Hi, we want to add a small robotic lawn mower to our web shop, for people with a lawn of up to 500 m² who have never owned one. It stays inside our buried boundary wire. It cuts 180 mm wide and 20 to 60 mm high, and the owner sets the height from above without tools. It runs 2.2 hours on a charge from an 18 V pack and climbs a 30 % slope. It lives outdoors all season and gets hosed down. The dock exists already: two sprung pins, 44 mm apart and 114 mm above the ground, reach up to 60 mm into the nose and supply 21 V at 1.1 A.

It goes out by parcel, so keep it within 620 x 430 x 280 mm and 8.5 kg. Our packaging people will hold shocks in the box to 25 g, and nothing may come loose at that. Most returns in this trade are for water inside, worn blades and tired batteries, so owners must be able to change blades, pack and wheels at home with simple hand tools. There are children and pets about. The blades must stop within two seconds when someone presses stop or lifts the mower, and it mustn't push harder than 60 N on anything it runs into, from any side. People will carry it one-handed, so give them a place to hold it, away from the blades, that takes twice its weight. It has to pass IEC 60335-2-107.

We expect 30,000 a year. The maker is a plastics and rubber moulder that buys in motors and electronics. Their moulds can have three side slides at most, and assembly is by hand with screwdrivers.

**Design reasoning**

**What the lawn asks for**

I size the drive at the 8.5 kg limit. A 30 % slope is 16.7°, so the weight pulls back with 8.5 x 9.81 x 0.287 = 24 N. With 10 N allowed for rolling in grass, that is 34 N. On 210 mm wheels each side needs 34 x 0.105 / 2 = 1.8 N m.

At 30 rpm the mower moves at 0.33 m/s and sweeps 0.33 x 0.18 x 3600 = 214 m² an hour. One charge covers about 470 m² before overlaps. Charging takes at least 2.5 Ah / 1.1 A = 2.3 h, so several passes a day are possible on 500 m².

**Two driven wheels behind, two casters in front**

Two rear wheels at a track of 320 mm drive and steer, so no steering gear is needed. The nose could stand on one caster in the middle. A caster's wheel sweeps 55 mm round its swivel and the blade shield has a radius of 97 mm, so a central swivel must stand about 156 mm ahead of the spindle. Two casters, 132 mm apart, reach the same distance with only 141 mm of length. They also give the nose a wider stance, so I take two.

The blade circle lies between casters and drive wheels. The body's sides stand 103 mm outside it, which keeps feet away but leaves an uncut border along walls.

**Wheel drives**

Each wheel has a brushless 42 mm motor with a 169:1 planetary gearbox. The motor's 0.025 N m x 169 x 0.65 efficiency gives 2.7 N m; I rate it at 2.5. The gearbox bears 4.5 N m, which covers the 3.6 N m when one wheel does all the work.

The output shaft runs in a 6801 bearing behind a lip seal. With half the weight, 42 N, at the wheel's middle, 42.5 mm outside the bearing, the shaft bends with 1.8 N m. That is 11 MPa in 12 mm of steel. A clamp round the gearbox, 34 mm inboard of its bolted face, keeps the 0.55 kg drive from hanging on the tub's side wall in a parcel shock.

**Blades that give way**

A rigid bar would pass every stone's blow to the spindle. Three blades of 35 x 18 x 0.6 mm hardened stainless steel swing on shoulder screws instead. At 3,100 rpm each 2.4 g blade pulls outward with 0.0024 x 0.073 x 325² = 18.5 N, enough to hold it out in grass. Struck, it folds back under the 150 mm disc.

The 57 mm motor drives the disc directly, so there is no belt to wear or seal. It sits in a closed cup with a lip seal below and an O-ring under the cap. The shield's skirt reaches 5 mm below the blades. Its front is a comb with 8 mm slots.

**Cutting height from above**

A lift screw on the spindle's axis would be simplest. It needs 40 mm of thread plus a nut above the motor, but at the highest cut only 31 mm remains between cup and dial floor. The mower would use up most of its spare height. I put the screw beside the motor, where the motor's own length gives the room.

The dial turns a 60-tooth gear, a 12-tooth pinion and a screw of 10 mm lead. So 288° gives 0.8 x 5 x 10 = 40 mm. Two 8 mm rods stand in line with the screw, so friction on them cannot cock the slide.

This screw is steep and can run back. The cutter's 10 N asks for at most 10 x 0.010 / 2π x 5 = 0.08 N m at the dial, which a squeezed O-ring on the dial's shaft has to hold, also wet and shaken; that is to be tested.

**A shell that feels a bump**

Sensing a bump by motor current would be cheaper in parts, but stalled wheels can push with up to 2 x 4.5 / 0.105 = 86 N, above the limit. The shell therefore floats on four rubber posts, estimated at 5 N/mm in all. A magnet in the nose moves over three Hall sensors on the sealed chassis, so no cable crosses the gap. The wheels brake from 4 mm on, at about 20 N. At 10 mm the force is 50 N and a rubber buffer meets a ring.

**Stopping the blades**

The caster stems slide in their bearings. When the nose leaves the ground they drop 10 mm and take their magnets away from two Hall switches. If only the tail is lifted the casters stay loaded, and the tilt sensor on the main board, which has to let a 16.7° slope pass, lets the drive wheels rise nearly 90 mm from level ground first. The tail needs a lift switch of its own that answers to a pull on handle or shell.

The stop button rocks by 6 mm at its front edge. Its magnet works two sensors through a closed floor. One of them cuts the supply to all three motor bridges without the processor.

**Keeping water out**

A tub and a lid form the chassis. A 4.5 mm sponge cord is squeezed to 2.8 mm between them by 14 screws. The cutter moves in its own walled well, drained below and sealed off from the electronics by a silicone H section. A rubber wiper round the cup keeps clippings out of the well.

**Materials and moulds**

At 30,000 a year, moulding suits the maker and nearly every large piece.
- Shell, hood, lid, dial and stop button stand in the sun and are ASA. The tub, in the shade, is ABS.
- Loaded parts such as the cup, clamps, handle and caster forks are glass-filled PA6. Drive wheels and shield are PP.
- The tub needs side openings for two drives and the charging socket, which uses all three slides. The body shell uses three for the wheel arches and the nose.
- Caster stems, axles and blade screws are headed from stainless wire. The blade hub is turned from aluminium.

Motors, gearboxes, the five-cell pack, bearings, lip seals, O-rings and magnets are bought.

**Leads, assembly and service**

At the boards every lead ends in a keyed plug. The blade motor's lead has slack for the 40 mm stroke, and the lid's leads lie in loops so that it lifts 60 mm to be unplugged.

The casters go into the tub first, from below. Rods, cutter, deck, lift screw and gear follow from above, then the wheel drives from the sides, the socket from the front and the main board from above. The lid comes complete with its boards and closes it. Handle, shield, disc and wheels follow, then the shell snaps onto its posts. Dial, battery and hatch come last. Screwdrivers alone don't do it: caster stems need a press, disc inserts a hot tip, bearings glue and set screws a hexagon key. The maker must be asked about these.

Owners change blades with a 3 mm hexagon key, a wheel by its cover and one screw, and the pack by four screws and a rubber cap.

**Check against the brief**

- Size: met, about 560 x 386 x 252 mm with the handle, against 620 x 430 x 280 mm.
- Mass: met, 7.4 of 8.5 kg.
- Cut 180 mm wide, 20 to 60 mm high, set without tools: met.
- Lawn of 500 m²: met on swept area, 2 x 470 = 940 m² with two charges; how evenly it covers is to be tested.
- Run time: missed at the planned current. At an average of 20 W a new pack gives 18 x 2.5 / 20 = 2.25 h, with almost no reserve for thick grass or ageing. At the 1.2 A planned for mowing it lasts only 2.5 / 1.2 = 2.1 h, so the pack needs 3 Ah cells, for 3 / 1.2 = 2.5 h, to be tested in grass.
- Slope: torque met, 1.8 against 2.5 N m. Grip on wet grass is to be tested.
- Dock: met; the contacts cover 13 to 31 mm either side of the middle at 114 mm height, 47 mm inside the nose and 56 mm behind its foremost edge. The pins stand at 22 mm and reach 60 mm.
- Boundary wire: to be tested. Two coils on the sensor board are planned; the buyer must still tell us the wire's signal.
- Push under 60 N from any side: missed at the tail. The handle is fixed to the tub and stands 14 mm behind the shell, so in reverse it meets things first and no bump is sensed. The drive wheels are open to the rear too, so a leg or a post can meet a tyre before the shell. A sideways push at the tail hardly moves the magnet either. In all three cases the wheels can go on pushing. The shell must reach behind the handle and both drive wheels by more than its 10 mm of float, and a second magnet with Hall sensors must feel the tail. That makes the mower over 570 mm long, and the hand's way to the bar has to be worked out again. At the nose the push is an estimated 50 N, to be tested.
- Blades stopped in two seconds: missed when only the tail is lifted, otherwise to be tested. Disc, hub and blades, taken as a solid disc of 0.2 kg, need 0.5 x 0.2 x 0.075² x 325 / 2 = 0.09 N m on average, which the motor must give by electrical braking alone. How its phases are shorted once the stop button has cut the supply has to be worked out. The model that follows lacks the tail's lift switch, the 3 Ah cells, the thicker battery strap and the changes to the shell asked for in this list, and can't be released without them.
- Handle: strong enough, but whether a hand still reaches the bar under the longer shell must be checked. 150 N in the middle of the bar, 116 mm between its arms, gives 150 x 116 / 4 / 680 = 6 MPa when it pulls to the rear, and 4,350 / 300 = 15 MPa when it lifts straight up; moist PA6-GF30 bears about 100 MPa. Lifting also pries each front screw with 75 N, or 75 / (π x 3.1 x 8) = 1 MPa of shear in the ABS. Pulled to the rear, each of the four screws takes 38 N across it. The grip is over 200 mm from the blades. The shell is no place to lift by, since its sockets hold only an estimated 40 N each. People will still grab it there and could drop the mower, so four catches between shell and chassis must each hold 145 N, twice its weight, and leave the float free.
- Shock of 25 g: missed for the shell, unless the packing holds it down. At an estimated 1.7 kg it can pull with 1.7 x 25 x 9.81 = 417 N, and its four sockets hold about 160 N. The four catches could hold 4 x 145 = 580 N if they shared a steady pull evenly, but their play lets the shell jerk, so a shock in the box must prove them. The rest is to be tested; the battery strap is the part I watch, with about 80 MPa across its screw holes. It must be 3.5 mm thick instead of 2.5, for about 40 MPa, and the pull on its screws worked out.
- Water and IEC 60335-2-107: to be tested.
- Home repair: met, though four screws for a battery is slow. I accept that for a dry bay.

One more risk is heat. At full load the blade motor loses 18 x 4 - 48 = 24 W inside a closed cup, so its temperature must be measured.

design.py (build123d, millimetres) builds the pieces and their assembly, and ends with product, the parts list, where each made piece names the folder of its shop programs. Its other words: bodies: what moves as one, the first standing still; joins: how the copies of a body hold; joints: a tree, each at 0 in the pose drawn; holds_by: the pair that keeps a setting, or hand, or load; lifted: off the floor for this move; flexible: thin and springy; stops: copies that meet at the end of a range; couples: gears, screws, belts and cables; rolls: how it runs on the floor; springs: their two ends; cables: drawn only; order: each copy with the way it comes from, and how far; show: about six seconds of the product at work; along: threaded on before the wire is fixed; yearly: how many are made in a year; spec: the ratings, loads, sizes and flows of such a product; turn: leaves its place by turning; drives: what moves each axis; tools: tool points with their payload; unit: two parts of one bought reducer or screw. Part 1 of 3:

FILE: design.py
"""Robotic lawn mower for 500 m2: 180 mm cut, 20 to 60 mm high, 18 V. The nose points to -x; the origin lies under the rear axle."""
from functools import cache
from math import acos, asin, atan2, cos, degrees, hypot, pi, radians, sin, sqrt, tan

from build123d import *


def mirrored(places):
    """Places (x, y, ...) on both sides of the mower."""
    return [(x, side * y, *rest) for x, y, *rest in places for side in (-1, 1)]


def around(radius, *angles):
    return [(radius * cos(radians(a)), radius * sin(radians(a))) for a in angles]


# ---------------------------------------------------------------- main sizes
WALL, DRAFT = 3, 1
CORNER_R, BOSS_R, ROOT_R = 1.5, 1, 0.8  # in the inside corners of mouldings: between walls, and at the roots of bosses and of ribs
GATE_POCKET = 0.9  # room for the vestige of a gate that lies next to another piece
BOSS, PILOT, CLEAR = 8.5, 3.1, 4.3  # for 3.9 mm thread-forming screws
SMALL_BOSS, SMALL_PILOT, SMALL_CLEAR = 6.5, 2.3, 3.2  # for 2.9 mm thread-forming screws
WHEEL_R = 105
CUTTER_X, CUT_DIAMETER = -185, 180
CUT_LOW, CUT_HIGH, CUT_HEIGHT = 20, 60, 40
CASTERS = mirrored([(-326, 66)])
POSTS = mirrored([(-262, 136, 127), (48, 80, 183)])  # feet of the rubber posts that carry the shell
BALL_Z, BALL_D, STUD_TOP, STUD_BORES = 40, 12, 49, (18, 18, 12, 12)
# The shell's magnet peg wears a rubber buffer, and floats so far every way inside a ring on the lid
BUMP_X, BUMP_MAGNET_Z, BUMP_PEG, BUMP_BUFFER, BUMP_TRAVEL = -310, 162, 16, 23, 10
BUMP_SWING = round(degrees(BUMP_TRAVEL / (POSTS[2][0] - BUMP_X)), 1)  # pushed from the side, it swings about its rear posts
SENSOR_MAGNET = (10, 5)  # in the shell's peg and in the stop button


# ---------------------------------------------------------------- plain forms
def outline(corners, grow=0.0, z=0.0):
    """A closed outline through corners (x, y, radius) that run anticlockwise, grown outward by grow."""
    points, arcs = [Vector(x, y, z) for x, y, _ in corners], []
    for i, (point, (_, _, radius)) in enumerate(zip(points, corners)):
        a, b = (point - points[i - 1]).normalized(), (points[(i + 1) % len(points)] - point).normalized()
        turn = atan2(a.cross(b).Z, a.dot(b))
        corner = point + Vector(a.Y + b.Y, -a.X - b.X) * (grow / (1 + a.dot(b)))
        r = max(radius + (grow if turn > 0 else -grow), 0.4)
        leg = r * tan(abs(turn) / 2)
        arcs.append((corner - a * leg, corner + (b - a).normalized() * (r / cos(turn / 2) - r), corner + b * leg))
    return Wire([edge for before, arc in zip(arcs[-1:] + arcs, arcs) for edge in (Edge.make_line(before[2], arc[0]), Edge.make_three_point_arc(*arc))])


def oblong(x0, x1, half, radius, y=0.0):
    return [(x0, y - half, radius), (x1, y - half, radius), (x1, y + half, radius), (x0, y + half, radius)]


def tapered(corners, *levels, on=Plane.XY):
    """A drafted block: the outline at each level (z, grow)."""
    return Solid.make_loft([on.from_local_coords(outline(corners, grow, z)) for z, grow in levels], ruled=True)


def turned(profile, at=(0, 0, 0), axis=(0, 0, 1)):
    """A body of revolution from points (r, z)."""
    solid = Solid.revolve(Face(Wire.make_polygon([(r, 0, z) for r, z in profile])), 360, Axis.Z)
    return Plane(at, z_dir=axis).from_local_coords(solid)


def post(x, y, root, tip, d, draft=DRAFT):
    """A drafted boss or core along z that is d across at its tip."""
    return turned([(0, root), (d / 2 + abs(tip - root) * tan(radians(draft)), root), (d / 2, tip), (0, tip)], (x, y, 0))


def pin(x, y, z0, z1, d):
    return post(x, y, z0, z1, d, 0)


def rib(a, b, root, tip, width=1.6):
    """A drafted rib along z between two points (x, y)."""
    on = Plane((*a, 0), x_dir=(b[0] - a[0], b[1] - a[1], 0))
    return tapered(oblong(0, hypot(b[0] - a[0], b[1] - a[1]), width / 2, 0.5), (root, abs(tip - root) * tan(radians(0.6))), (tip, 0), on=on)


def crested(solid, radius=0.4, end=-1):
    """A rib or core with its top edges rounded, or with end = 0 its lowest."""
    return solid.fillet(radius, solid.faces().sort_by(Axis.Z)[end].edges())


def sharp_edges(part, inside=True):
    """The sharp inside edges of a part, or its sharp outside ones."""
    sides = {}
    for face in part.faces():
        for edge in face.edges():
            sides.setdefault(edge, []).append(face.normal_at(edge @ 0.5))
    return ShapeList(edge for edge, normals in sides.items() if normals[0].get_angle(normals[-1]) > 50 and (normals[0].cross(normals[-1]).dot(edge % 0.5) < 0) == inside)


def new_corners(builder, inside=True):
    """The sharp edges that the last feature left."""
    new = set(builder.edges(Select.LAST))
    return ShapeList(edge for edge in sharp_edges(builder.part, inside) if edge in new)


def level(edges, *heights):
    """Those of the edges that lie flat at one of the heights."""
    return ShapeList(edge for edge in edges if any(all(abs((edge @ t).Z - z) < 0.01 for t in (0, 0.4, 1)) for z in heights))


def below(plane, offset=0.0):
    return Solid.make_box(1200, 600, 300, Plane(plane.from_local_coords((-600, -300, offset - 300)), plane.x_dir, plane.z_dir))


def height_on(plane, x):
    return plane.origin.Z + (x - plane.origin.X) * plane.x_dir.Z / plane.x_dir.X


# ---------------------------------------------------------------- outer skin
SKIRT_Z, SKIRT_DRAFT = 49, 1.5
# Control points of one half, from nose to tail: the skirt's rim (x, y); the top of the bumper band, which rises into the
# wheel arch (z); the root of band and arch; the shoulder and its blend; the top's crown; the collar under the surround.
SKIN = [
    ((-424, 0), 66, (-418, 0, 77), (-412, 0, 141), 8, 6, (-317, 0, 193)),
    ((-422, 42), 66, (-416, 42, 77), (-410, 42, 141), 8, 6, (-317, 50, 193)),
    ((-416, 76), 67, (-410, 75, 78), (-404, 73, 144), 8, 6, (-316, 90, 194)),
    ((-410, 94), 67, (-404, 92, 78), (-401, 82, 145), 9, 6, (-304, 106, 201)),
    ((-395, 125), 68, (-390, 122, 79), (-386, 115, 149), 12, 8, (-283, 109, 209)),
    ((-365, 158), 70, (-361, 153, 81), (-358, 147, 153), 15, 10, (-262, 111, 214)),
    ((-325, 183), 73, (-322, 177, 85), (-319, 170, 157), 17, 11, (-242, 113, 216)),
    ((-276, 193), 75, (-275, 187, 87), (-274, 177, 162), 17, 12, (-220, 115, 219)),
    ((-226, 193), 76, (-226, 187, 88), (-230, 177, 169), 15, 12, (-200, 116, 222)),
    ((-190, 193), 78, (-192, 186, 91), (-202, 175, 176), 13, 11, (-183, 113, 224)),
    ((-170, 193), 97, (-174, 182, 117), (-184, 171, 186), 11, 9, (-169, 106, 227)),
    ((-155, 193), 143, (-162, 174, 163), (-166, 163, 201), 10, 6, (-153, 96, 229)),
    ((-131, 193), 192, (-140, 160, 201), (-140, 148, 219), 9, 4, (-132, 88, 232)),
    ((-92, 193), 229, (-97, 150, 227), (-98, 138, 236), 8, 4, (-92, 88, 237)),
    ((-34, 193), 249, (-39, 146, 240), (-44, 134, 248), 8, 3, (-44, 87, 243)),
    ((20, 193), 244, (13, 143, 243), (4, 130, 251), 8, 3, (-8, 85, 247)),
    ((60, 193), 218, (57, 138, 235), (42, 123, 250), 8, 3, (10, 76, 248)),
    ((92, 190), 184, (86, 130, 210), (69, 108, 245), 12, 4, (18, 60, 249)),
    ((110, 152), 150, (103, 114, 172), (85, 87, 242), 16, 6, (20, 46, 249)),
    ((116, 108), 128, (110, 92, 141), (93, 63, 239), 18, 7, (22, 32, 249)),
    ((122, 56), 128, (116, 48, 139), (98, 33, 238), 18, 7, (23, 16, 249)),
    ((124, 0), 128, (118, 0, 139), (100, 0, 238), 18, 7, (23, 0, 249))]
SCOOP_DEPTH, SCOOP_SPAN = 5, (2, 3)  # the hood's sunk middle panel, and the rows between which its flank lies
ARCH_EDGE_BLEND = 2.5
MIDDLE = Vector(-130, 0, 0)  # of the control recess


def both_sides(half):
    """A closed ring of points from its half at +y."""
    return [*half, *(Vector(p.X, -p.Y, p.Z) for p in half[-2:0:-1])]


def inset(rings, depth):
    """Rings of control points, from the outside in, moved into the solid by depth; creases are mitred."""
    moved = []
    for k, ring in enumerate(rings):
        row = []
        for i, point in enumerate(ring):
            along = ring[(i + 1) % len(ring)] - ring[i - 1]
            a, b = ((rings[j + 1][i] - rings[j][i]).cross(along).normalized() for j in (max(k - 1, 0), min(k, len(rings) - 2)))
            row.append(point - (a + b) * (depth / (1 + a.dot(b))))
        moved.append(row)
    return moved


def span(ring, first, last, drops=None):
    """The part between two rows of the cubic B-spline on a closed ring of control points."""
    p = [ring[i % len(ring)] for i in range(first - 1, last + 2)]
    poles = [(p[0] + p[1] * 4 + p[2]) / 6, (p[1] * 2 + p[2]) / 3, *p[2:-2], (p[-2] * 2 + p[-3]) / 3, (p[-1] + p[-2] * 4 + p[-3]) / 6]
    if drops:
        poles = [q - Vector(0, 0, drops[0] + (drops[1] - drops[0]) * k / (len(poles) - 1)) for k, q in enumerate(poles)]
    return Edge.make_bspline(poles, [0] * 3 + list(range(last - first + 1)) + [last - first] * 3, 3)


def line(ring, sunk=None):
    """Half of a section line; with sunk, it begins with the whole middle panel, which lies so much lower."""
    a, b = SCOOP_SPAN
    if sunk is None:
        return Wire([span(ring, 0, len(ring) // 2)])
    return Wire([span(ring, -a, a, (sunk, sunk)), span(ring, a, b, (sunk, 0)), span(ring, b, len(ring) // 2)])


def blend(a, b, c, t):
    return [p * (1 - t) ** 2 + q * (2 * t * (1 - t)) + r * t * t for p, q, r in zip(a, b, c)]


def flank(a, b):
    return [a, [(p + q) / 2 for p, q in zip(a, b)], b]


def toward(ring, other, lengths):
    return [p + (q - p).normalized() * min(s, 0.7 * (q - p).length) for p, q, s in zip(ring, other, lengths)]


def skin_rings(depth):
    rim, root, shoulder, collar = (both_sides([Vector(*row[k]) for row in SKIN]) for k in (0, 2, 3, 6))
    rows = SKIN + SKIN[-2:0:-1]
    inward = [(rim[(i + 1) % len(rim)] - rim[i - 1]).cross(Vector(0, 0, 1)).normalized() for i in range(len(rim))]
    foot, edge = ([p + n * ((z - SKIRT_Z) * tan(radians(SKIRT_DRAFT))) + Vector(0, 0, z) for p, n, z in zip(rim, inward, zs)]
                  for zs in ([SKIRT_Z - 10] * len(rim), [row[1] for row in rows]))
    crown = [(p + q) / 2 + Vector(0, 0, row[5]) for p, q, row in zip(shoulder, collar, rows)]
    blends = [row[4] for row in rows]
    return inset([foot, edge, root, toward(shoulder, root, blends), shoulder, toward(shoulder, crown, blends), crown, collar], depth)


def sewn(bands, caps=True):
    """The solid inside bands that are lofted through half lines and mirrored; the flat first and last lines are capped."""
    def whole(parts):
        return [*parts, *(part.mirror(Plane.XZ) for part in parts if min(v.Y for v in part.vertices()) > -1)]
    faces = [face for lines in bands for face in whole(Shell.make_loft(lines, ruled=len(lines) == 2).faces())]
    return Solid(Shell([*faces, *(Face(Wire(whole(end.edges()))) for end in (bands[0][0], bands[-1][-1]) if caps)]))


@cache
def skin(depth=0.0):
    """The mower's outer form as one solid, or what lies depth under its surface."""
    foot, edge, root, start, shoulder, end, crown, collar = skin_rings(depth)
    foot = [p + (q - p) * ((SKIRT_Z - depth - p.Z) / (q.Z - p.Z)) for p, q in zip(foot, edge)]
    roof = [Vector(MIDDLE.X + (p.X - MIDDLE.X) / 2, p.Y / 2, 224 - depth) for p in collar]
    bands = [flank(foot, edge), flank(edge, root)]
    if depth in (0, SHELL_WALL):  # the edge of band and arch is blended on both faces of the shell
        low, high = (toward(edge, ring, [ARCH_EDGE_BLEND] * len(edge)) for ring in (foot, root))
        bands = [flank(foot, low), [low, blend(low, edge, high, 0.5), high], flank(high, root)]
    bands += [flank(root, start), [blend(start, shoulder, end, k / 4) for k in range(5)]]
    top = [line(blend(end, crown, collar, k / 4), SCOOP_DEPTH * sin(k * pi / 8)) for k in range(5)]
    return sewn([*([line(ring) for ring in band] for band in bands), top, [line(collar, SCOOP_DEPTH), line(roof, 0)]])


def ruled(rings, caps=True):
    return sewn([[line(a), line(b)] for a, b in zip(rings, rings[1:])], caps)


# ---------------------------------------------------------------- seams and openings of the shell
SHELL_WALL, HOOD_WALL, RECESS, RECESS_WALL, SEAM = 3.5, 2.8, 3.1, 3, 0.5
# The hood's edge on the skin, from nose to tail; it is cut along rays from HOOD_FOCUS.
HOOD_EDGE = [(-395, 0, 152), (-395, 26, 152), (-393, 47, 152), (-397, 54, 150), (-404, 64, 143), (-404, 76, 132), (-402, 82, 129), (-398, 93, 130),
             (-380, 127, 132), (-356, 150, 135), (-332, 164, 139), (-320, 169, 142), (-311, 173, 137), (-291, 179, 123), (-282, 181, 117),
             (-270, 183, 117), (-240, 184, 119), (-210, 183, 121), (-196, 181, 123), (-191, 179, 136), (-179, 173, 172), (-164, 162, 202),
             (-134, 148, 219), (-100, 141, 231), (-60, 137, 241), (-15, 134, 248), (18, 127, 250), (39, 108, 251), (53, 88, 250), (62, 72, 248),
             (62, 67, 248), (55, 63, 249), (52, 57, 249), (53, 30, 249), (54, 0, 249)]
HOOD_FOCUS, HOOD_FOOT = Vector(-200, 0, 60), 118.5
SIDE_WINDOWS = [[(-306, 143, 1), (-284, 127, 6), (-263, 129, 1), (-271, 146, 1)],  # x, z, corner radius
                [(-265, 147, 1), (-257, 129, 1), (-234, 131, 1), (-238, 150, 1)],
                [(-231, 151, 1), (-228, 131, 1), (-204, 133, 8), (-194, 157, 1)]]
NOSE_OPENING = [(-27, 90, 4), (27, 90, 4), (43, 123, 6), (34, 135, 4), (-34, 135, 4), (-43, 123, 6)]  # y, z, corner radius
ARCH = [(-106, 42), (-121, 80), (-126, 122), (-116, 167), (-87, 210), (-38, 234), (14, 230), (62, 203)]  # x, z
ARCH_INNER_Y = 124  # the rear skirt ends here, clear of the wheels even when the tail floats sideways against the handle
HATCH_FRONT, HATCH_HALF, HATCH_FOOT = 54, 61, 146
HATCH_OPENING_X, HATCH_OPENING_HALF, HATCH_SILL = 72, 43, 154
HAND_NOTCH_HALF, HAND_NOTCH_Z = 78, 104  # in the rear skirt, over the handle

# The surround's top and the console are parallel planes that fall toward the nose.
TOP_SLOPE = 7
TOP = Plane((-299, 0, 212), x_dir=(cos(radians(TOP_SLOPE)), 0, sin(radians(TOP_SLOPE))), z_dir=(-sin(radians(TOP_SLOPE)), 0, cos(radians(TOP_SLOPE))))
CONSOLE = Plane((CUTTER_X, 0, 202), x_dir=TOP.x_dir, z_dir=TOP.z_dir)
# Control points (x, y) of the surround: the outer and inner edge of its top, the foot of its bevel and the foot of its inner wall.
SURROUND = [((-326, 0), (-277, 0), (-254, 0), (-250, 0)), ((-326, 40), (-277, 30), (-254, 24), (-250, 22)),
            ((-323, 70), (-276, 56), (-253, 44), (-249, 42)), ((-314, 90), (-270, 73), (-248, 57), (-245, 54)),
            ((-296, 107), (-256, 83), (-238, 66), (-236, 62)), ((-262, 113), (-232, 88), (-220, 71), (-219, 67)),
            ((-218, 117), (-202, 93), (-196, 75), (-196, 71)), ((-186, 117), (-182, 94), (-181, 76), (-181, 72)),
            ((-170, 110), (-168, 87), (-168, 73), (-168, 69)), ((-146, 96), (-148, 80), (-149, 69), (-149, 66)),
            ((-128, 91), (-128, 77), (-128, 68), (-128, 65)), ((-80, 91), (-80, 76), (-80, 67), (-80, 64)),
            ((-24, 90), (-26, 75), (-28, 66), (-28, 63)), ((2, 86), (-4, 73), (-8, 64), (-9, 61)),
            ((17, 70), (9, 62), (3, 54), (1, 52)), ((24, 40), (15, 36), (8, 32), (5, 31)), ((25, 0), (16, 0), (9, 0), (6, 0))]
SURROUND_WALL, SURROUND_BEVEL, SURROUND_DEPTH, SURROUND_LEAN, SURROUND_SKIRT = 2.4, 8, 18, 5, 36
GRIP_FIELD = [(-319, -58, 30), (-304, -101, 24), (-262, -110, 14), (-234, -90, 3), (-268, -85, 14), (-281, -62, 20),
              (-281, 62, 20), (-268, 85, 14), (-234, 90, 3), (-262, 110, 14), (-304, 101, 24), (-319, 58, 30)]
GRIP_PITCH, GRIP_GROOVE, GRIP_DEPTH = 6, 1.2, 0.4
PLATE_SIZE, FILM = (17, 115), 0.5
LENS_Z, LENS_BACK, LENS_WALL, LENS_WIDTH = (190, 201), -313, 1.5, 183
LENS_INSIDE = 0.35 - LENS_WALL  # its back, from the surround's outer face

# Screws from below into hood and surround, and from above through the hatch: x, y, and z of the seat
HOOD_SCREWS = mirrored([(-376, 64, 149), (-325, 135, 166), (-215, 150, 188), (-105, 116, 225), (22, 100, 240)])
SURROUND_SCREWS = mirrored([(-298, 70, 187), (-196, 105, 211), (-24, 84, 235)])
HATCH_SCREWS = mirrored([(84, 52, 230)])
SPRUE_AT, SPRUE_HOLE = (-178, 103, 220), 11  # under the surround, where the body shell's sprue is drilled out


@cache
def hood_zone(grow=0.0):
    """The room that the hood's edge bounds."""
    edge = both_sides([Vector(*p) for p in HOOD_EDGE])
    inner, outer = inset([[HOOD_FOCUS + (p - HOOD_FOCUS) * f for p in edge] for f in (0.9, 1.06)], -grow)
    floor = [Vector((p.X + HOOD_FOCUS.X) / 2, p.Y / 2, HOOD_FOCUS.Z) for p in inner]
    ceiling = [Vector(p.X + (p.X - HOOD_FOCUS.X) / 4, p.Y * 1.4, 300) for p in outer]
    return ruled([floor, inner, outer, ceiling])


def hatch_zone(grow=0.0, front=HATCH_FRONT):
    return tapered(oblong(front + 3, 160, HATCH_HALF - 2, 4), (HATCH_FOOT - grow, grow), (270, grow + 2.4))


def surround_rings():
    """From the foot of the outer wall over the top to the foot of the inner wall."""
    outer, inner, bevel, foot = (both_sides([Vector(x, y, height_on(TOP, x) - drop) for x, y in (row[k] for row in SURROUND)])
                                 for k, drop in enumerate((-0.1, -0.1, SURROUND_BEVEL, SURROUND_DEPTH)))
    outward = [Vector(0, 0, 1).cross(outer[(i + 1) % len(outer)] - outer[i - 1]).normalized() for i in range(len(outer))]
    skirt = [p + n * (SURROUND_SKIRT * tan(radians(SURROUND_LEAN))) - Vector(0, 0, SURROUND_SKIRT) for p, n in zip(outer, outward)]
    return [skirt, outer, inner, bevel, foot]


def surround_block(grow=0.0):
    """All that lies within the surround's outer wall, and on upward."""
    skirt, outer = inset(surround_rings()[:2], -grow)
    return ruled([[p + (q - p) * ((z - p.Z) / (q.Z - p.Z)) for p, q in zip(skirt, outer)] for z in (172, 262)])


def control_opening(grow=0.0):
    """The opening in the body shell that the surround's inner wall hangs through."""
    return ruled(inset([[Vector(p.X, p.Y, z) for p in surround_rings()[2]] for z in (170, 270)], -grow))


def arch_cutters():
    outline = Wire([Edge.make_spline([(x, ARCH_INNER_Y, z) for x, z in ARCH]),
                    *Wire.make_polygon([(x, ARCH_INNER_Y, z) for x, z in (ARCH[-1], (170, ARCH[-1][1]), (170, ARCH[0][1]), ARCH[0])], close=False).edges()])
    cutter = Solid.extrude(Face(outline), (0, 140, 0))
    return [cutter, cutter.mirror(Plane.XZ)]


def nose_cutter():
    return tapered(NOSE_OPENING, (-470, 3), (-396, -1), on=Plane.YZ)


def window_cutters():
    cutters = [tapered(window, (167, -2), (189, 1), (260, 1), on=Plane.XZ) for window in SIDE_WINDOWS]
    return [*cutters, *(cutter.mirror(Plane.XZ) for cutter in cutters)]


def lens_zone(grow=0.0):
    """The lens's strip, or its recess, which is longer at the ends to clear the gate."""
    return tapered(oblong(-110, 110, (LENS_Z[1] - LENS_Z[0]) / 2, 2, sum(LENS_Z) / 2), (-380, grow * 5), (LENS_BACK + grow * 3, grow), on=Plane.YZ)


@cache
def body_form():
    """The skin, sunk where hood and hatch lie on it."""
    return skin().cut(hood_zone(SEAM).fuse(hatch_zone(SEAM, HATCH_FRONT - 12)).cut(skin(RECESS)))


@cache
def body_room():
    with BuildPart() as room:
        add(skin(SHELL_WALL))
        add(hood_zone(RECESS_WALL + SEAM).fuse(hatch_zone(RECESS_WALL + SEAM, HATCH_FRONT - 12)).cut(skin(RECESS + RECESS_WALL)), mode=Mode.SUBTRACT)
        add([*(post(x, y, z + 30, z - RECESS_WALL, SMALL_BOSS + 5) for x, y, z in HOOD_SCREWS + SURROUND_SCREWS),
             *(post(x, y, z + 30, z - RECESS_WALL, 15).fuse(post(x, y, z, z - 10, SMALL_BOSS)) for x, y, z in HATCH_SCREWS),
             *(post(x, y, z + 70, z + STUD_TOP, SMALL_BOSS, 0.5) for x, y, z in POSTS), post(BUMP_X, 0, 200, BUMP_MAGNET_Z, BUMP_PEG)], mode=Mode.SUBTRACT)
        add([rib((BUMP_X - x, -y), (BUMP_X + x, y), 198, BUMP_MAGNET_Z + 11, 1.6) for x, y in around(21, 45, 135)], mode=Mode.SUBTRACT)  # gussets of the peg
    return room.part


def body_openings():
    """From above: the openings for controls and battery, and the wells for the covers' screws."""
    return [control_opening(2.5), tapered(oblong(HATCH_OPENING_X, 135, HATCH_OPENING_HALF, 6), (HATCH_SILL, 0), (270, 2)),
            *(post(x, y, z + 30, z, SMALL_BOSS + 0.6).fuse(pin(x, y, z - 5, z + 1, SMALL_CLEAR)) for x, y, z in HOOD_SCREWS + SURROUND_SCREWS),
            *(post(x, y, z + 30, z, 10.6).fuse(pin(x, y, z - 11, z + 1, SMALL_PILOT)) for x, y, z in HATCH_SCREWS)]


def body_bores():
    """From below: for the ball studs' screws and the magnet."""
    return [*(pin(x, y, z + STUD_TOP - 1, z + STUD_TOP + reach, SMALL_PILOT) for (x, y, z), reach in zip(POSTS, STUD_BORES)),
            magnet_bore(BUMP_X, BUMP_MAGNET_Z, 20)]


def magnet_bore(x, z, depth):
    """The seat of a sensor magnet, and the core that hollows the peg above it."""
    r, height = SENSOR_MAGNET[0] / 2 + 0.05, SENSOR_MAGNET[1]
    return turned([(0, -1), (r + 0.1, -1), (r, height), (r - 0.45, height), (r - 0.85, depth), (0, depth)], (x, 0, z))


def hand_notch():
    corners = [(-HAND_NOTCH_HALF - 4, SKIRT_Z - 12, 1), (HAND_NOTCH_HALF + 4, SKIRT_Z - 12, 1), (HAND_NOTCH_HALF - 4, HAND_NOTCH_Z, 16), (4 - HAND_NOTCH_HALF, HAND_NOTCH_Z, 16)]
    return tapered(corners, (105, 0), (135, 0), on=Plane.YZ)


def make_body_shell():
    """Skirt, wheel arches and the recessed deck that carries hood, surround and hatch."""
    with BuildPart() as shell:
        add(body_form())
        add(body_room(), mode=Mode.SUBTRACT)
        add([nose_cutter(), hand_notch(), *arch_cutters(), *body_openings(), *body_bores(), pin(*SPRUE_AT[:2], SPRUE_AT[2] - 8, SPRUE_AT[2] + 8, SPRUE_HOLE)], mode=Mode.SUBTRACT)
    return shell.part


@cache
def hood_layer():
    """What the hood takes of the skin: all within its edge that lies over its inner face, and its screw bosses."""
    with BuildPart() as layer:
        add(hood_zone())
        add(skin(HOOD_WALL).cut(*(post(x, y, z + 30, z, SMALL_BOSS) for x, y, z in HOOD_SCREWS)), mode=Mode.SUBTRACT)
        add([below(Plane.XY, HOOD_FOOT), surround_block(SEAM), *(pin(x, y, z - 1, z + 8, SMALL_PILOT) for x, y, z in HOOD_SCREWS)], mode=Mode.SUBTRACT)
    return layer.part


def make_hood():
    with BuildPart() as hood:
        add(skin())
        add(hood_layer(), mode=Mode.INTERSECT)
        add(window_cutters(), mode=Mode.SUBTRACT)
    return hood.part


@cache
def hatch_layer():
    return hatch_zone().cut(skin(HOOD_WALL).cut(*(post(x, y, z + 30, z, 10) for x, y, z in HATCH_SCREWS)))


def hatch_counterbores():
    return [post(x, y, z + 30, z + RECESS_WALL, 6.2).fuse(pin(x, y, z - 1, z + 5, SMALL_CLEAR)) for x, y, z in HATCH_SCREWS]


def make_hatch():
    """Covers the battery bay."""
    with BuildPart() as hatch:
        add(skin())
        add(hatch_layer(), mode=Mode.INTERSECT)
        add(hatch_counterbores(), mode=Mode.SUBTRACT)
    return hatch.part


def make_surround():
    outside = surround_rings()
    inside, field = inset(outside, SURROUND_WALL), [(x - TOP.origin.X, y, r) for x, y, r in GRIP_FIELD]
    with BuildPart() as surround:
        add(ruled([*outside, *inside[::-1], outside[0]], caps=False))
        creases = [line(ring) @ 0.5 for ring in inside[2:4]]  # behind the bevel; each is followed round
        fillet([edge for edge in surround.edges() if any(edge.distance_to(point) < 0.1 for point in creases)], CORNER_R)
        split(bisect_by=TOP, keep=Keep.BOTTOM)
        add(skin(RECESS - 0.2).cut(control_opening(3)), mode=Mode.SUBTRACT)
        add([post(x, y, z + 30, z, SMALL_BOSS).intersect(below(TOP, -1)).solid() for x, y, z in SURROUND_SCREWS])
        fillet(sharp_edges(surround.part), ROOT_R)  # under the top, and at the bosses' roots
        add([pin(x, y, z - 1, height_on(TOP, x) - SURROUND_WALL, SMALL_PILOT) for x, y, z in SURROUND_SCREWS], mode=Mode.SUBTRACT)
        add(lens_zone(0.2).cut(surround_block(-LENS_WALL + 0.3)), mode=Mode.SUBTRACT)
        with BuildSketch(TOP):
            with Locations((20, 0)), PolarLocations(0, 1, 135), GridLocations(GRIP_PITCH, 1, 41, 1):
                Rectangle(GRIP_GROOVE, 260)
            add(Face(outline(field, -GRIP_GROOVE / 2)), mode=Mode.INTERSECT)
            add(Face(outline(field), [outline(field, -GRIP_GROOVE)]))  # the seam round the ribbed field
            Rectangle(PLATE_SIZE[0] + 3.4, PLATE_SIZE[1] + 3.4, mode=Mode.SUBTRACT)
            Rectangle(PLATE_SIZE[0] + 0.4, PLATE_SIZE[1] + 0.4)
        extrude(amount=-GRIP_DEPTH, mode=Mode.SUBTRACT)
    return surround.part


def make_lens():
    """The smoked strip in the surround's front wall."""
    with BuildPart() as lens:
        add(surround_block(0.4))
        add(lens_zone(), mode=Mode.INTERSECT)
        add(surround_block(LENS_INSIDE), mode=Mode.SUBTRACT)
        Box(800, LENS_WIDTH, 600, mode=Mode.INTERSECT)
    return lens.part


def make_name_plate():
    with BuildPart() as plate:
        with BuildSketch():
            RectangleRounded(*PLATE_SIZE, 0.6)
        extrude(amount=FILM)
    return plate.part


RIM = [(-352, -90, 20), (-285, -112, 60), (82, -112, 22), (82, 112, 22), (-285, 112, 60), (-352, 90, 20)]  # middle of the tub's wall at its top
RIM_Z, TONGUE, GROOVE, CORD_D, CORD_GAP = 140, 3.5, 4.4, 4.5, 2.8
PINCH_RIBS, PINCH = 24, 3  # pairs of ribs narrow the groove, and keep the cord in it while the lid is carried
FRONT_FLOOR_Z, REAR_FLOOR_Z, FLOOR_STEP_X, TUB_DRAFT = 90, 68, -84, 1.5
EAR_OUT = 10
RIM_SCREWS = mirrored([(-352 - EAR_OUT, 50), (-322, 110), (-215, 112 + EAR_OUT), (-135, 112 + EAR_OUT), (-55, 112 + EAR_OUT), (52, 112 + EAR_OUT), (82 + EAR_OUT, 45)])
WELL = oblong(CUTTER_X - 73, CUTTER_X + 51, 66, 14)  # middle of the wall round the cutter
WELL_WALL, WELL_GAP, CUP_HOLE = 2.2, 4, 76
WELL_SEAL_HEIGHT, WELL_THROAT = 14, 1.5  # the seal's slots narrow to a throat that is thinner than the walls
WELL_LIP, WELL_DRAINS = 2.3, [(CUTTER_X - 63, -54), (CUTTER_X + 41, -54)]
CABLE_NOTCH_Y, CABLE_NOTCH_Z, CABLE_NOTCH = 42, 129, 12
SCREW_OFFSET = 54  # lift screw ahead of the spindle
RODS = mirrored([(-SCREW_OFFSET, 26)])  # from the spindle; in line with the lift screw, so that their friction cannot cock the slide
ROD_D, ROD_LENGTH, ROD_Z, ROD_END_PLAY = 8, 85, 88.5, 1.5  # an O-ring over each rod takes up its length's tolerance
ROD_FLOATS = (0, 0.4)  # the second rod finds its own distance from the first
DECK_LEGS, DECK_LEG_Z, DECK_Z = mirrored([(38, 26), (-33, 47)]), 134, 170
CUP_TOP, EAR_Z = 103, (75, 107)  # the cup's mouth and its guide ears, above the blades
SCREW_END_PLAY = 1.2  # of the lift screw, between tub, deck and lid
WAVE_WASHER = (15.8, 21, 0.75)  # bore, outside, fitted height; 1.5 free. It keeps the dial gear up against the lid, and may be pressed flat
GEARBOX_FACE_Y, GEARBOX_D, COLLAR_Y, SPIGOT_D = 112, 42, 123, 47
MOUNT_SCREWS = around(35, 45, 135, 225, 315)
CRADLE_Y, CLAMP_SCREW_X, CLAMP_GAP = 78, 29, 0.2
MAIN_BOARD, MAIN_BOARD_AT, BOARD = (150, 130), (-25, 0, 134), 1.6
MAIN_BOARD_HOLES = [(x, y) for x in (-68, 68) for y in (-58, 0, 58)]
CASTER_BEARING_Z, CASTER_BEARING, CASTER_BOSS = (89, 107), (8, 16, 5), 21  # 688
BOND_GAP = 0.05  # round a bearing that is bonded in its moulded seat
SOCKET_Z, SOCKET_BACK_X, SOCKET_SPIGOT, SOCKET_SCREWS = 114, -363, 28, [(-22, -13), (22, -13)]
CLIPS = mirrored([(-280, 90), (-200, 92), (-125, 92)])
LID_Z, HUMP = 158, [(-268, -85, 30), (-150, -85, 40), (16, -75, 22), (16, 75, 22), (-150, 85, 40), (-268, 85, 30)]
PAD, PAD_HEIGHT = oblong(-52, 122, 60, 18), 3  # the raised rim round dial and keypad, on the console
KEYPAD = oblong(50, 109, 46, 9)
DISPLAY_X, DISPLAY, KEY_X, KEY_YS, KEY_HOLE, OVERLAY = -114, (20, 51), -91, (-33, -11, 11, 33), 18, 0.2
DIAL_D, DIAL_Z, DIAL_WELL_Z, SCALE_D, DIAL_SHAFT = 72, (202, 232), 200, 88, 20
SHAFT_COLLAR_Z, SCUPPER_YS = 204, (-36, 36)  # rain runs off the dial's floor to the front, past the shaft's collar and out through the rim
SCALE_START, SCALE_STEP, SCALE_MARKS = -108, 36, 9
# The stop button rocks on a step behind the console; its magnet signals through the step's closed floor.
STOP_FRONT, STOP_REAR, STOP_HALF, STOP_FLOOR_Z, STOP_Z = -59, -8, 45, 208, (214, 239)
STOP_PIVOT_X, TRUNNION_D, STOP_SPRING_X, STOP_MAGNET_X = -2, 5, -28, -46
KEEPER_X, KEEPER_Z, KEEPER_WALL, KEEPER_HOLES = -24, 216.7, 2.5, [(-16, 70), (16, 70)]
KEEPER_SCREWS = mirrored([(KEEPER_X + x, y) for x, y in KEEPER_HOLES])
BAY_X, BAY_HALF, BAY_HEIGHT, TERMINAL_Z, TERMINAL_SCREW_Y = (16, 80), 38, 43, 189, 20
BAY_Z, BAY_RAIL_END, BAY_PLAY = LID_Z + 0.7, 72, 0.3
STRAP_SCREWS, STRAP_Z, STRAP_WALL, BAY_FLANGE = mirrored([(75.5, 13)]), 212, 2.5, 2.4
PANEL_BOARD, PANEL_BOARD_AT = (86, 96), (-84, 0, 198.5)
PANEL_BOARD_HOLES = mirrored([(-30, 42), (14, 42)])
SENSOR_BOARD, SENSOR_BOARD_AT = (40, 146), (BUMP_X - 4, 0, 149)
SENSOR_BOARD_HOLES = mirrored([(0, 32)])
RAIN_Y = -55
RAIN_PINS = [(KEEPER_X + x, RAIN_Y) for x in (-4, 4)]
RAIN_PIN = [(0, -14), (1.2, -14), (1.5, -13.5), (1.5, 0), (3, 0), (3, 1), (2.4, 1.6), (0, 1.6)]
VENT = (-300, -62)
POST_PEG, POST_FLOOR, POST_FOOT, POST_CUP, POST_GUSSETS = 7, 2.6, 23, 30, 10
HANDLE = [(19, -67, 5), (136, -67, 20), (136, 67, 20), (19, 67, 5), (19, 49, 5), (116, 49, 8), (116, -49, 8), (19, -49, 5)]
HANDLE_DEPTH, HANDLE_SCREWS = 16, mirrored([(28, 58), (66, 58)])


def tub_block(inside=0.0):
    """The tub's outer form, or its room."""
    floor, grow = REAR_FLOOR_Z + inside, WALL / 2 - inside
    top = (RIM_Z + TONGUE + inside, grow + (-0.1 if not inside else 0.15))
    step = [(-420, 40), (-420, FRONT_FLOOR_Z + inside), (FLOOR_STEP_X + inside * 0.6, FRONT_FLOOR_Z + inside), (FLOOR_STEP_X + 27 + inside * 1.7, 40)]
    with BuildPart() as block:
        add(tapered(RIM, (floor, grow - (RIM_Z - floor) * tan(radians(TUB_DRAFT))), (RIM_Z, grow), top))
        add(Solid.extrude(Face(Wire.make_polygon([(x, -150, z) for x, z in step])), (0, 300, 0)), mode=Mode.SUBTRACT)
        fillet(sharp_edges(block.part), 2 * WALL + inside)
        fillet(level(sharp_edges(block.part, False), floor).sort_by(Axis.X)[0], 3 * WALL - inside)
        fillet([edge for edge in sharp_edges(block.part, False) if edge.center().Z < RIM_Z], CORNER_R + WALL - inside)
    return block.solid()


def cored_post(x, y, floor, top, d, pilot, depth):
    """A tall screw post on the tub's floor, and the cores that hollow it from below and from above."""
    return post(x, y, floor + 1, top, d), [crested(post(x, y, floor - 1, top - depth - 2.5, d - 4.2), ROOT_R), pin(x, y, top - depth, top + 1, pilot)]


def rod_seat(x, y, mouth, floor, sideways):
    """The blind seat of a guide rod, drawn out along y by sideways."""
    r = ROD_D / 2 + 0.07
    return tapered(oblong(x - r, x + r, r + sideways, r - 0.05, y), (floor, 0), (mouth, abs(mouth - floor) / 100)) if sideways else post(x, y, mouth, floor, 2 * r, 0.6)


def spring_cross(root, tip):
    """Centres an end of the stop spring."""
    return [rib((STOP_SPRING_X - x, -y), (STOP_SPRING_X + x, y), root, tip) for x, y in around(STOP_SPRING[0] / 2 - STOP_SPRING[1] - 0.5, 0, 90)]


def rim_ear(x, y, z0, z1, grow0, grow1):
    """A lug from a rim screw to the wall."""
    inward = (1, 0) if x < -350 else (-1, 0) if x > 85 else (0.31, -0.95 * y / abs(y)) if x < -300 else (0, -y / abs(y))
    return tapered(oblong(-5.5, EAR_OUT - 3, 5.5, 1)[1:3] + [(-5.5, 5.5, 5.2), (-5.5, -5.5, 5.2)], (z0, grow0), (z1, grow1), on=Plane((x, y, 0), x_dir=(*inward, 0)))


def make_tub():
    floor = FRONT_FLOOR_Z + WALL
    posts = [cored_post(CUTTER_X + x, y, FRONT_FLOOR_Z, DECK_LEG_Z, BOSS + 0.5, PILOT, 11.5) for x, y in DECK_LEGS]
    posts += [cored_post(MAIN_BOARD_AT[0] + x, y, FRONT_FLOOR_Z if x < 0 else REAR_FLOOR_Z, MAIN_BOARD_AT[2], BOSS, SMALL_PILOT, 9) for x, y in MAIN_BOARD_HOLES]
    posts += [cored_post(x, y, REAR_FLOOR_Z, WHEEL_R, BOSS + 0.5, PILOT, 11.5) for x, y in mirrored([(-CLAMP_SCREW_X, CRADLE_Y), (CLAMP_SCREW_X, CRADLE_Y)])]
    with BuildPart() as tub:
        add(tub_block())
        add(tapered(RIM, (RIM_Z - WALL, 4.5), (RIM_Z, 4.6)))
        fillet(level(sharp_edges(tub.part), RIM_Z - WALL), CORNER_R)
        for side in (-1, 1):  # collars and screw bosses for the wheel drives
            add(turned([(0, GEARBOX_FACE_Y - 2), (27.9, GEARBOX_FACE_Y - 2), (27.5, COLLAR_Y), (0, COLLAR_Y)], (0, 0, WHEEL_R), (0, side, 0)))
            add([turned([(0, GEARBOX_FACE_Y - 2), (BOSS / 2 + 0.25, GEARBOX_FACE_Y - 2), (BOSS / 2, COLLAR_Y), (0, COLLAR_Y)], (x, 0, WHEEL_R + z), (0, side, 0)) for x, z in MOUNT_SCREWS])
        for y, z, r in ((0, 0, 18), *((y, z, SMALL_BOSS / 2) for y, z in SOCKET_SCREWS)):  # the same for the charging socket
            add(turned([(0, 0), (r, 0), (r + 0.25, 12), (0, 12)], (SOCKET_BACK_X, y, SOCKET_Z + z), (1, 0, 0)))
        fillet([edge for edge in sharp_edges(tub.part) if not level([edge], RIM_Z)], ROOT_R)
        add([rim_ear(x, y, RIM_Z - WALL, RIM_Z, -0.1, 0) for x, y in RIM_SCREWS])
        add([post(x, y, RIM_Z - 1, RIM_Z - 13, BOSS) for x, y in RIM_SCREWS])
        for x, y, z in POSTS[:2]:  # outriggers, each with a drained cup in which a front post can lean
            add([tapered(oblong(0, 22, 13, 1), (RIM_Z - WALL, -0.1), (RIM_Z, 0), on=Plane((x, y, 0), x_dir=(0, -y, 0))), post(x, y, RIM_Z, z - WALL, POST_CUP + 5.4)])
            add([rib((x + dx, y * 0.82), (x + dx, y), RIM_Z - 1, z - 1, 1.8) for dx in (-10, 10)])
            add(post(x, y, RIM_Z + 1, z, POST_CUP), mode=Mode.SUBTRACT)
            add(post(x, y, z - 1, z - 12, BOSS + 0.4))
            fillet(level(sharp_edges(tub.part), z, z - WALL).filter_by(lambda edge: edge.center().Y * y > 0), CORNER_R)
            add(pin(x - POST_CUP / 2 + 2, y, z - 4, z + 2, 3), mode=Mode.SUBTRACT)
            add(post(x, y, z - 1, z + POST_FLOOR, POST_PEG))
        add(tub_block(WALL), mode=Mode.SUBTRACT)
        # the cutter well, with the seats of guide rods and lift screw
        add(tapered(WELL, (floor - 1, WELL_WALL / 2 + 0.5), (RIM_Z - WELL_GAP / 2, WELL_WALL / 2)).cut(tapered(WELL, (floor - 2, -WELL_WALL / 2 - 0.5), (RIM_Z, -WELL_WALL / 2))))
        fillet(new_corners(tub), CORNER_R)
        add([*(post(CUTTER_X + x, y, floor - 1, CUT_LOW + EAR_Z[0], 13).fuse(post(CUTTER_X + x, y, floor - 1, ROD_Z - 2.5, 13)) for x, y in RODS), post(CUTTER_X - SCREW_OFFSET, 0, floor - 1, floor + 10, 18),
             *(solid for solid, _ in posts), *(post(x, y, REAR_FLOOR_Z + 1, REAR_FLOOR_Z + 14, BOSS) for x, y in HANDLE_SCREWS),
             *(post(x, y, CASTER_BEARING_Z[0], CASTER_BEARING_Z[1] + CASTER_BEARING[2], CASTER_BOSS) for x, y in CASTERS)])
        fillet(level(sharp_edges(tub.part), floor, REAR_FLOOR_Z + WALL), BOSS_R)
        fillet(level(sharp_edges(tub.part), FRONT_FLOOR_Z), ROOT_R)
        # stays of the casters' bosses, cradles for the gearboxes, floor ribs and cable forks
        ribs = [rib((-350.5, y + side * dy), (end, y + side * dy), floor - 1, floor + 11, 2.2) for (_, y), side in zip(CASTERS, (-1, 1)) for dy, end in ((-6, -254.6), (6, -234.5))]
        ribs += [rib((-CLAMP_SCREW_X, y), (CLAMP_SCREW_X, y), REAR_FLOOR_Z + 1, WHEEL_R - 1, 2.2) for y in (-CRADLE_Y, CRADLE_Y)]
        ribs += [rib((-66, y), (79, y), REAR_FLOOR_Z + 1, REAR_FLOOR_Z + 11) for y in (-34, 34)]
        ribs += [rib((x, side * 66), (x, side * 110), floor - 1, floor + 9) for x in (-235, -160) for side in (-1, 1)]
        ribs += [rib((-350, y), (CUTTER_X - 73, y), floor - 1, floor + 9) for y in (-40, 40)]
        ribs += [rib((x - 3, y + dy), (x + 3, y + dy), floor - 1, floor + 14) for x, y in CLIPS for dy in (-2.8, 2.8)]
        add([crested(solid) for solid in ribs])
        fillet(new_corners(tub), ROOT_R)
        add([core for _, cores in posts for core in cores], mode=Mode.SUBTRACT)
        add([post(CUTTER_X, 0, FRONT_FLOOR_Z - 1, floor + 1, CUP_HOLE), *(post(x, y, FRONT_FLOOR_Z - 1, floor + 1, 4) for x, y in [*WELL_DRAINS, (CUTTER_X - SCREW_OFFSET, 0)]),
             *(pin(x, y, REAR_FLOOR_Z - 1, REAR_FLOOR_Z + 11.5, PILOT) for x, y in HANDLE_SCREWS)], mode=Mode.SUBTRACT)
        add([rod_seat(CUTTER_X + x, y, floor + 10, ROD_Z, sideways) for (x, y), sideways in zip(RODS, ROD_FLOATS)], mode=Mode.SUBTRACT)
        add(crested(post(CUTTER_X - SCREW_OFFSET, 0, floor + 11, floor, 12.9), ROOT_R, 0), mode=Mode.SUBTRACT)
        add(tapered(oblong(CUTTER_X + 45, CUTTER_X + 57, CABLE_NOTCH / 2, 1, CABLE_NOTCH_Y), (CABLE_NOTCH_Z - CABLE_NOTCH / 2, 0), (RIM_Z, 0.3)), mode=Mode.SUBTRACT)
        (low, high), seat, r = CASTER_BEARING_Z, CASTER_BEARING[2], CASTER_BEARING[1] / 2 + BOND_GAP
        add([turned([(0, low - 1), (r + 0.5, low - 1), (r + 0.5, low), (r, low + 0.5), (r, low + seat), (6.9, low + seat), (7.1, high), (r, high), (r, high + seat - 0.5), (r + 0.5, high + seat), (0, high + seat)], (x, y, 0)) for x, y in CASTERS], mode=Mode.SUBTRACT)
        add([pin(x, y, RIM_Z - 14, RIM_Z + 1, PILOT) for x, y in RIM_SCREWS] + [pin(x, y, z - 13, z + 4, PILOT) for x, y, z in POSTS[:2]], mode=Mode.SUBTRACT)
        with Locations((0, 0, WHEEL_R)):
            Cylinder(GEARBOX_D / 2, 2 * CRADLE_Y + 10, rotation=(90, 0, 0), mode=Mode.SUBTRACT)
        add(side_cores(), mode=Mode.SUBTRACT)
    return tub.part


def side_cores():
    """Bores, O-ring seats and screw holes in the tub's collars."""
    def bore(d, face, seal):
        return [(0, face - 16), (d / 2 + 0.1, face - 16), (d / 2 + 0.25, face - 2.8), (seal, face - 2.8), (seal, face - 0.4), (seal + 0.4, face), (0, face)]
    cores = [turned(bore(SOCKET_SPIGOT, 0, SOCKET_SPIGOT / 2 + 1.6), (SOCKET_BACK_X, 0, SOCKET_Z), (-1, 0, 0))]
    cores += [turned([(0, -9), (SMALL_PILOT / 2, -9), (SMALL_PILOT / 2, 0), (0, 0)], (SOCKET_BACK_X, y, SOCKET_Z + z), (-1, 0, 0)) for y, z in SOCKET_SCREWS]
    for side in (-1, 1):
        cores.append(turned(bore(SPIGOT_D, COLLAR_Y, SPIGOT_D / 2 + 1.6), (0, 0, WHEEL_R), (0, side, 0)))
        cores += [turned([(0, COLLAR_Y - 10.8), (PILOT / 2, COLLAR_Y - 10.8), (PILOT / 2, COLLAR_Y), (0, COLLAR_Y)], (x, 0, WHEEL_R + z), (0, side, 0)) for x, z in MOUNT_SCREWS]
    return cores


def make_handle():
    """Carries the mower by its chassis, at the tail and far from the blades."""
    top, foot, (inner, outer) = REAR_FLOOR_Z, REAR_FLOOR_Z - HANDLE_DEPTH, (HANDLE[5][0], HANDLE[1][0])
    with BuildPart() as handle:
        add(tapered(HANDLE, (foot, 0), (top - 2, -0.3), (top, -2)))
        add(tapered(HANDLE, (foot - 1, -2.7), (top - WALL, -3.1)), mode=Mode.SUBTRACT)
        with GridLocations(1, 13, 1, 7):
            add(rib((inner + 1.5, 0), (outer - 1.5, 0), top - 2, foot + 1))
        add([rib((x, y - 7.5), (x, y + 7.5), top - 2, foot + 1) for x, y in mirrored([(x, HANDLE_SCREWS[1][1]) for x in (47, 82, 104)])])
        fillet([edge for edge in sharp_edges(handle.part) if edge.length > WALL], ROOT_R)
        add([pin(x, y, top - 4, top + 1, CLEAR) for x, y in HANDLE_SCREWS], mode=Mode.SUBTRACT)
    return handle.part


def lid_block(inside=0.0):
    """The lid's outer form with console, or its room."""
    step = tapered(oblong(STOP_FRONT, 40, 100, 5), (STOP_FLOOR_Z - inside, 0.8 + inside * 0.8), (232, 1.3 + inside * 0.8))
    with BuildPart() as block:
        add(tapered(HUMP, (LID_Z - 5, 1.9 - inside), (235, -1 - inside)).intersect(below(CONSOLE, -inside)).solid())
        add(step, mode=Mode.SUBTRACT)
        fillet(new_corners(block), ROOT_R + inside)
        add(tapered(RIM, (RIM_Z + 1 - inside, -1.6 - inside), (LID_Z - inside, -2 - inside)))
        rims = sharp_edges(block.part, False).filter_by_position(Axis.Z, LID_Z - WALL, 235).sort_by(Axis.Z)
        fillet(rims if inside else rims[:-1], CORNER_R + WALL - inside)  # outside, the brow of the step stays crisp
        add(tapered(PAD, (-2.5 - inside, 3.3 - inside * 0.4), (-0.5 - inside, 3 - inside * 0.4), (PAD_HEIGHT - inside, -0.5 - inside * 0.4), on=CONSOLE).cut(step))
        add(tapered(PAD, (-inside, -11 + inside * 0.4), (PAD_HEIGHT + 0.5 - inside, -5 + inside * 0.4), on=CONSOLE), mode=Mode.SUBTRACT)
        add([tapered(oblong(PAD[0][0] - 6, PAD[0][0] + 14, 2.5, 1, y), (-inside, inside * 0.8), (PAD_HEIGHT + 1, 1 + inside * 0.8), on=CONSOLE) for y in SCUPPER_YS], mode=Mode.SUBTRACT)
        if not inside:
            add(CONSOLE.from_local_coords(turned([(0, -1), (SCALE_D / 2 + 3, -1), (SCALE_D / 2, 1.4), (0, 1.4)])))
        add(post(CUTTER_X, 0, 220, DIAL_WELL_Z - inside, DIAL_D + 2 + inside * 1.7), mode=Mode.SUBTRACT)
        add([post(x, y, LID_Z - 5, z - inside, POST_FOOT + 3 - 2 * inside, 2) for x, y, z in POSTS[2:]])
        if inside:
            fillet(level(sharp_edges(block.part, False), POSTS[2][2] - inside), CORNER_R)
            fillet(level(sharp_edges(block.part), LID_Z - inside), CORNER_R + WALL)
    return block.solid()


def bay_core(beyond=1):
    """The battery bay, which opens to the rear and has rails that lead the pack onto its terminal block."""
    bay = tapered(oblong(-BAY_HALF, BAY_HALF, BAY_HEIGHT / 2, 3, BAY_Z + BAY_HEIGHT / 2), (BAY_X[0] + 2, 0), (BAY_X[1] + beyond, (BAY_X[1] + beyond - BAY_X[0] - 2) / 105), on=Plane.YZ)
    bay = bay.fillet(BOSS_R, bay.faces().sort_by(Axis.X)[0].edges())
    holes = [hole for y in (-TERMINAL_SCREW_Y, TERMINAL_SCREW_Y) for hole in (  # a pilot, and the hollow of the rib over it
        turned([(0, -6), (SMALL_PILOT / 2, -6), (SMALL_PILOT / 2, 3), (0, 3)], (BAY_X[0], y, TERMINAL_Z), (1, 0, 0)),
        tapered(oblong(y - 1.2, y + 1.2, 4.3, 1, TERMINAL_Z + 8), (BAY_X[0] - 5, 0), (BAY_X[0] + 3, 0.15), on=Plane.YZ))]
    _, width, height = BATTERY
    runs = [(BAY_X[0], 0), (BAY_RAIL_END - 8, -0.5), (BAY_RAIL_END, -3.4)]
    rails = [oblong(y - 4, y + 4, 2.8, 0.4, BAY_Z + height / 2) for y in (-width / 2 - BAY_PLAY - 4, width / 2 + BAY_PLAY + 4)]
    rails += [oblong(y - 3.9, y + 3.9, 4, 0.4, BAY_Z + height + BAY_PLAY + 4) for y in (-29, 29)]
    return bay.cut(*(tapered(rail, *runs, on=Plane.YZ) for rail in rails)).fuse(tapered(oblong(-14, 14, 6, 1, TERMINAL_Z), (BAY_X[0] - 4, 0), (BAY_X[0] + 3, 0), on=Plane.YZ), *holes)


def lid_well():
    """The lid's wall round the cutter, with its rounded root under the console."""
    tip, half = RIM_Z + WELL_GAP / 2, WELL_WALL / 2
    with BuildPart() as wall:
        add(tapered(WELL, (tip, half - 0.4), (tip + 1, half), (225, half + 0.8)).cut(tapered(WELL, (tip - 1, 0.8 - half), (tip + 1, -half), (226, -half - 0.8))))
        add(tapered(WELL, (180, half + 1.8), (226, half + 2.3)).cut(tapered(WELL, (179, -half - 1.8), (227, -half - 2.3)), below(CONSOLE, -WALL)))
        fillet(new_corners(wall), BOSS_R)
    return wall.part


def rim_groove():
    top = RIM_Z + TONGUE + CORD_GAP
    groove = tapered(RIM, (RIM_Z - 1, GROOVE / 2 + 0.1), (top, GROOVE / 2)).cut(tapered(RIM, (RIM_Z - 2, -GROOVE / 2 - 0.1), (top + 1, -GROOVE / 2))).solid()
    return groove.fillet(ROOT_R, level(groove.edges(), top))

def make_lid():
    """Closes the tub, and carries console, battery bay and the rear posts."""
    groove_top, screw_x = RIM_Z + TONGUE + CORD_GAP, CUTTER_X - SCREW_OFFSET
    rim = outline(RIM)
    panel = [(PANEL_BOARD_AT[0] + x, y) for x, y in PANEL_BOARD_HOLES]
    sensor = [(SENSOR_BOARD_AT[0] + x, y) for x, y in SENSOR_BOARD_HOLES]
    with BuildPart() as room:
        add(lid_block(WALL))
        add(lid_well(), mode=Mode.SUBTRACT)
        add([post(CUTTER_X, 0, 200, GEAR_WEB_Z[1], DIAL_SHAFT + 7.6), post(screw_x, 0, 200, PINION_Z[1] + SCREW_END_PLAY, 17),
             *(tapered(oblong(BAY_X[0] - 7.5, BAY_X[0] + 1, 3, 1, y), (TERMINAL_Z - 3.2, 0), (STOP_FLOOR_Z, 0.35)) for y in (-TERMINAL_SCREW_Y, TERMINAL_SCREW_Y)),
             *(post(x, y, 225, PANEL_BOARD_AT[2] + BOARD, SMALL_BOSS) for x, y in panel[:2]),
             *(post(x, y, 160, SENSOR_BOARD_AT[2] + BOARD, SMALL_BOSS) for x, y in sensor), *(post(x, y, z, z - 13, BOSS) for x, y, z in POSTS[2:])], mode=Mode.SUBTRACT)
        fillet(new_corners(room, False), ROOT_R)
        add([*(post(x, y, 225, PANEL_BOARD_AT[2] + BOARD, SMALL_BOSS) for x, y in panel[2:]), *(post(x, y, STOP_FLOOR_Z, STOP_FLOOR_Z - 7, 7) for x, y in RAIN_PINS),
             *(rib((x, side * 86), (x, side * 109), LID_Z, LID_Z - 9) for x in (-230, -160, -90, -20) for side in (-1, 1))], mode=Mode.SUBTRACT)
    with BuildPart() as lid:
        add(lid_block())
        add(tapered(RIM, (RIM_Z, 4.6), (groove_top + 2.7, 4.4)))
        fillet(level(sharp_edges(lid.part), groove_top + 2.7, LID_Z, DIAL_WELL_Z), CORNER_R)
        add(tapered(oblong(BAY_X[0] - 1, BAY_X[1] - 0.4, BAY_HALF + 2.8, 0.8), (groove_top + 2, 0.8), (LID_Z + BAY_HEIGHT + 3.6, 0)))
        fillet(new_corners(lid).filter_by_position(Axis.Z, LID_Z - WALL, STOP_FLOOR_Z), BOSS_R)
        add([rim_ear(x, y, RIM_Z, RIM_Z + WALL, 0, -0.1) for x, y in RIM_SCREWS])
        fillet(level(sharp_edges(lid.part), RIM_Z + WALL), ROOT_R)
        add([post(x, y, z - 1, z + POST_FLOOR, POST_PEG) for x, y, z in POSTS[2:]] + [post(x, y, LID_Z + BAY_HEIGHT + 2, STRAP_Z, SMALL_BOSS) for x, y in STRAP_SCREWS])
        # on the step: the stop button's bearings, the seats of its keepers and spring, and the rain electrodes' dish
        z, dish = STOP_FLOOR_Z, oblong(KEEPER_X - 8.5, KEEPER_X + 8.5, 4.5, 4, RAIN_Y)
        add([*(rib((STOP_PIVOT_X - 6.5, y), (STOP_PIVOT_X + 6.5, y), z - 1, KEEPER_Z, 3.4) for y in (-STOP_HALF - 2.6, STOP_HALF + 2.6)),
             *(post(x, y, z - 1, KEEPER_Z, SMALL_BOSS) for x, y in KEEPER_SCREWS)])
        fillet(new_corners(lid), ROOT_R)
        add(spring_cross(z - 1, z + 3))
        add(tapered(dish, (z - 1, 1.7), (z + 1.2, 1.5)).cut(tapered(dish, (z - 2, 0), (z + 2, 0.2))))
        add([post(x, y, LID_Z - 1, LID_Z + 4, SMALL_BOSS) for x, y in sensor])
        r = BUMP_BUFFER / 2 + BUMP_TRAVEL  # the ring that ends the shell's float has a gap that drains it
        add([turned([(r + 0.1, LID_Z - 1), (r + 2.9, LID_Z - 1), (r + 2.7, LID_Z + 9), (r + 0.2, LID_Z + 9)], (BUMP_X, 0, 0)), post(CUTTER_X, 0, DIAL_WELL_Z - 1, SHAFT_COLLAR_Z, DIAL_SHAFT + 5)])
        fillet(new_corners(lid), CORNER_R)
        add(rib((BUMP_X, 0), (BUMP_X - r, -r), LID_Z + 10, LID_Z, 2.5), mode=Mode.SUBTRACT)
        add(room.part, mode=Mode.SUBTRACT)
        add(rim_groove(), mode=Mode.SUBTRACT)
        spots = [(rim @ t + (rim % t).cross(Vector(0, 0, side)) * (PINCH / 2 + 0.9)) for t in ((k + 0.5) / PINCH_RIBS for k in range(PINCH_RIBS)) for side in (-1, 1)]
        add([turned([(0, groove_top + 0.5), (0.93, groove_top + 0.5), (0.9, RIM_Z + TONGUE + 0.6), (0.4, RIM_Z + TONGUE - 0.4), (0, RIM_Z + TONGUE - 0.4)], spot) for spot in spots])
        add(bay_core(), mode=Mode.SUBTRACT)
        r, z = DIAL_SHAFT / 2, GEAR_WEB_Z[1]  # the dial shaft's bore, with a lead-in to the friction ring's seat
        add(turned([(0, z - 1), (r + 2.4, z - 1), (r + 2.4, z), (r + 1.65, z + 0.8), (r + 1.6, z + 3.8), (r + 0.35, z + 3.8), (r + 0.2, DIAL_WELL_Z - 0.5), (r + 0.3, SHAFT_COLLAR_Z + 1), (0, SHAFT_COLLAR_Z + 1)], (CUTTER_X, 0, 0)), mode=Mode.SUBTRACT)
        add(post(screw_x, 0, 180, height_on(CONSOLE, screw_x - 6) - WALL, 12.5), mode=Mode.SUBTRACT)
        x, z, r = STOP_PIVOT_X, STOP_Z[0], TRUNNION_D / 2 + 0.15
        add(tapered([(x - r, z - r, r - 0.1), (x + r, z - r, r - 0.1), (x + r + 0.1, z + 5, 1), (x - r - 0.1, z + 5, 1)], (-55, 0), (55, 0), on=Plane.XZ), mode=Mode.SUBTRACT)
        add([*(pin(x, y, KEEPER_Z - 8, KEEPER_Z + 1, SMALL_PILOT) for x, y in KEEPER_SCREWS),
             *(pin(x, y, STRAP_Z - 8, STRAP_Z + 1, SMALL_PILOT) for x, y in STRAP_SCREWS)], mode=Mode.SUBTRACT)
        add([pin(x, y, RIM_Z - 1, RIM_Z + 4, CLEAR) for x, y in RIM_SCREWS] + [pin(x, y, z - 11, z + 4, PILOT) for x, y, z in POSTS[2:]], mode=Mode.SUBTRACT)
        add([pin(x, y, 190, PANEL_BOARD_AT[2] + BOARD + 8.6, SMALL_PILOT) for x, y in panel] + [pin(x, y, 140, SENSOR_BOARD_AT[2] + BOARD + 8.6, SMALL_PILOT) for x, y in sensor], mode=Mode.SUBTRACT)
        add([pin(x, y, STOP_FLOOR_Z - 8, STOP_FLOOR_Z + 1, 3.2) for x, y in RAIN_PINS] + [pin(*VENT, LID_Z - 4, LID_Z + 1, 8)], mode=Mode.SUBTRACT)
        add([pin(KEY_X, y, 205, 216, KEY_HOLE) for y in KEY_YS], mode=Mode.SUBTRACT)
        add(tapered(oblong(DISPLAY_X - DISPLAY[0] / 2, DISPLAY_X + DISPLAY[0] / 2, DISPLAY[1] / 2, 1), (205, 0.3), (214, 0.5)), mode=Mode.SUBTRACT)
        with BuildSketch(CONSOLE.offset(1.4)):  # the height scale's ticks
            with PolarLocations(SCALE_D / 2 - 3.2, SCALE_MARKS, SCALE_START, SCALE_STEP * SCALE_MARKS):
                Rectangle(4.4, 1.2)
        extrude(amount=-0.5, mode=Mode.SUBTRACT)
    return lid.part


def make_rim_seal():
    """Soft sponge cord, joined to a ring; it follows the plastic rims as they give between their screws."""
    path = outline(RIM)
    with BuildPart() as seal:
        with BuildSketch(Plane(path @ 0, z_dir=path % 0)):
            Circle(CORD_D / 2)
        sweep(path=path)
    return seal.part
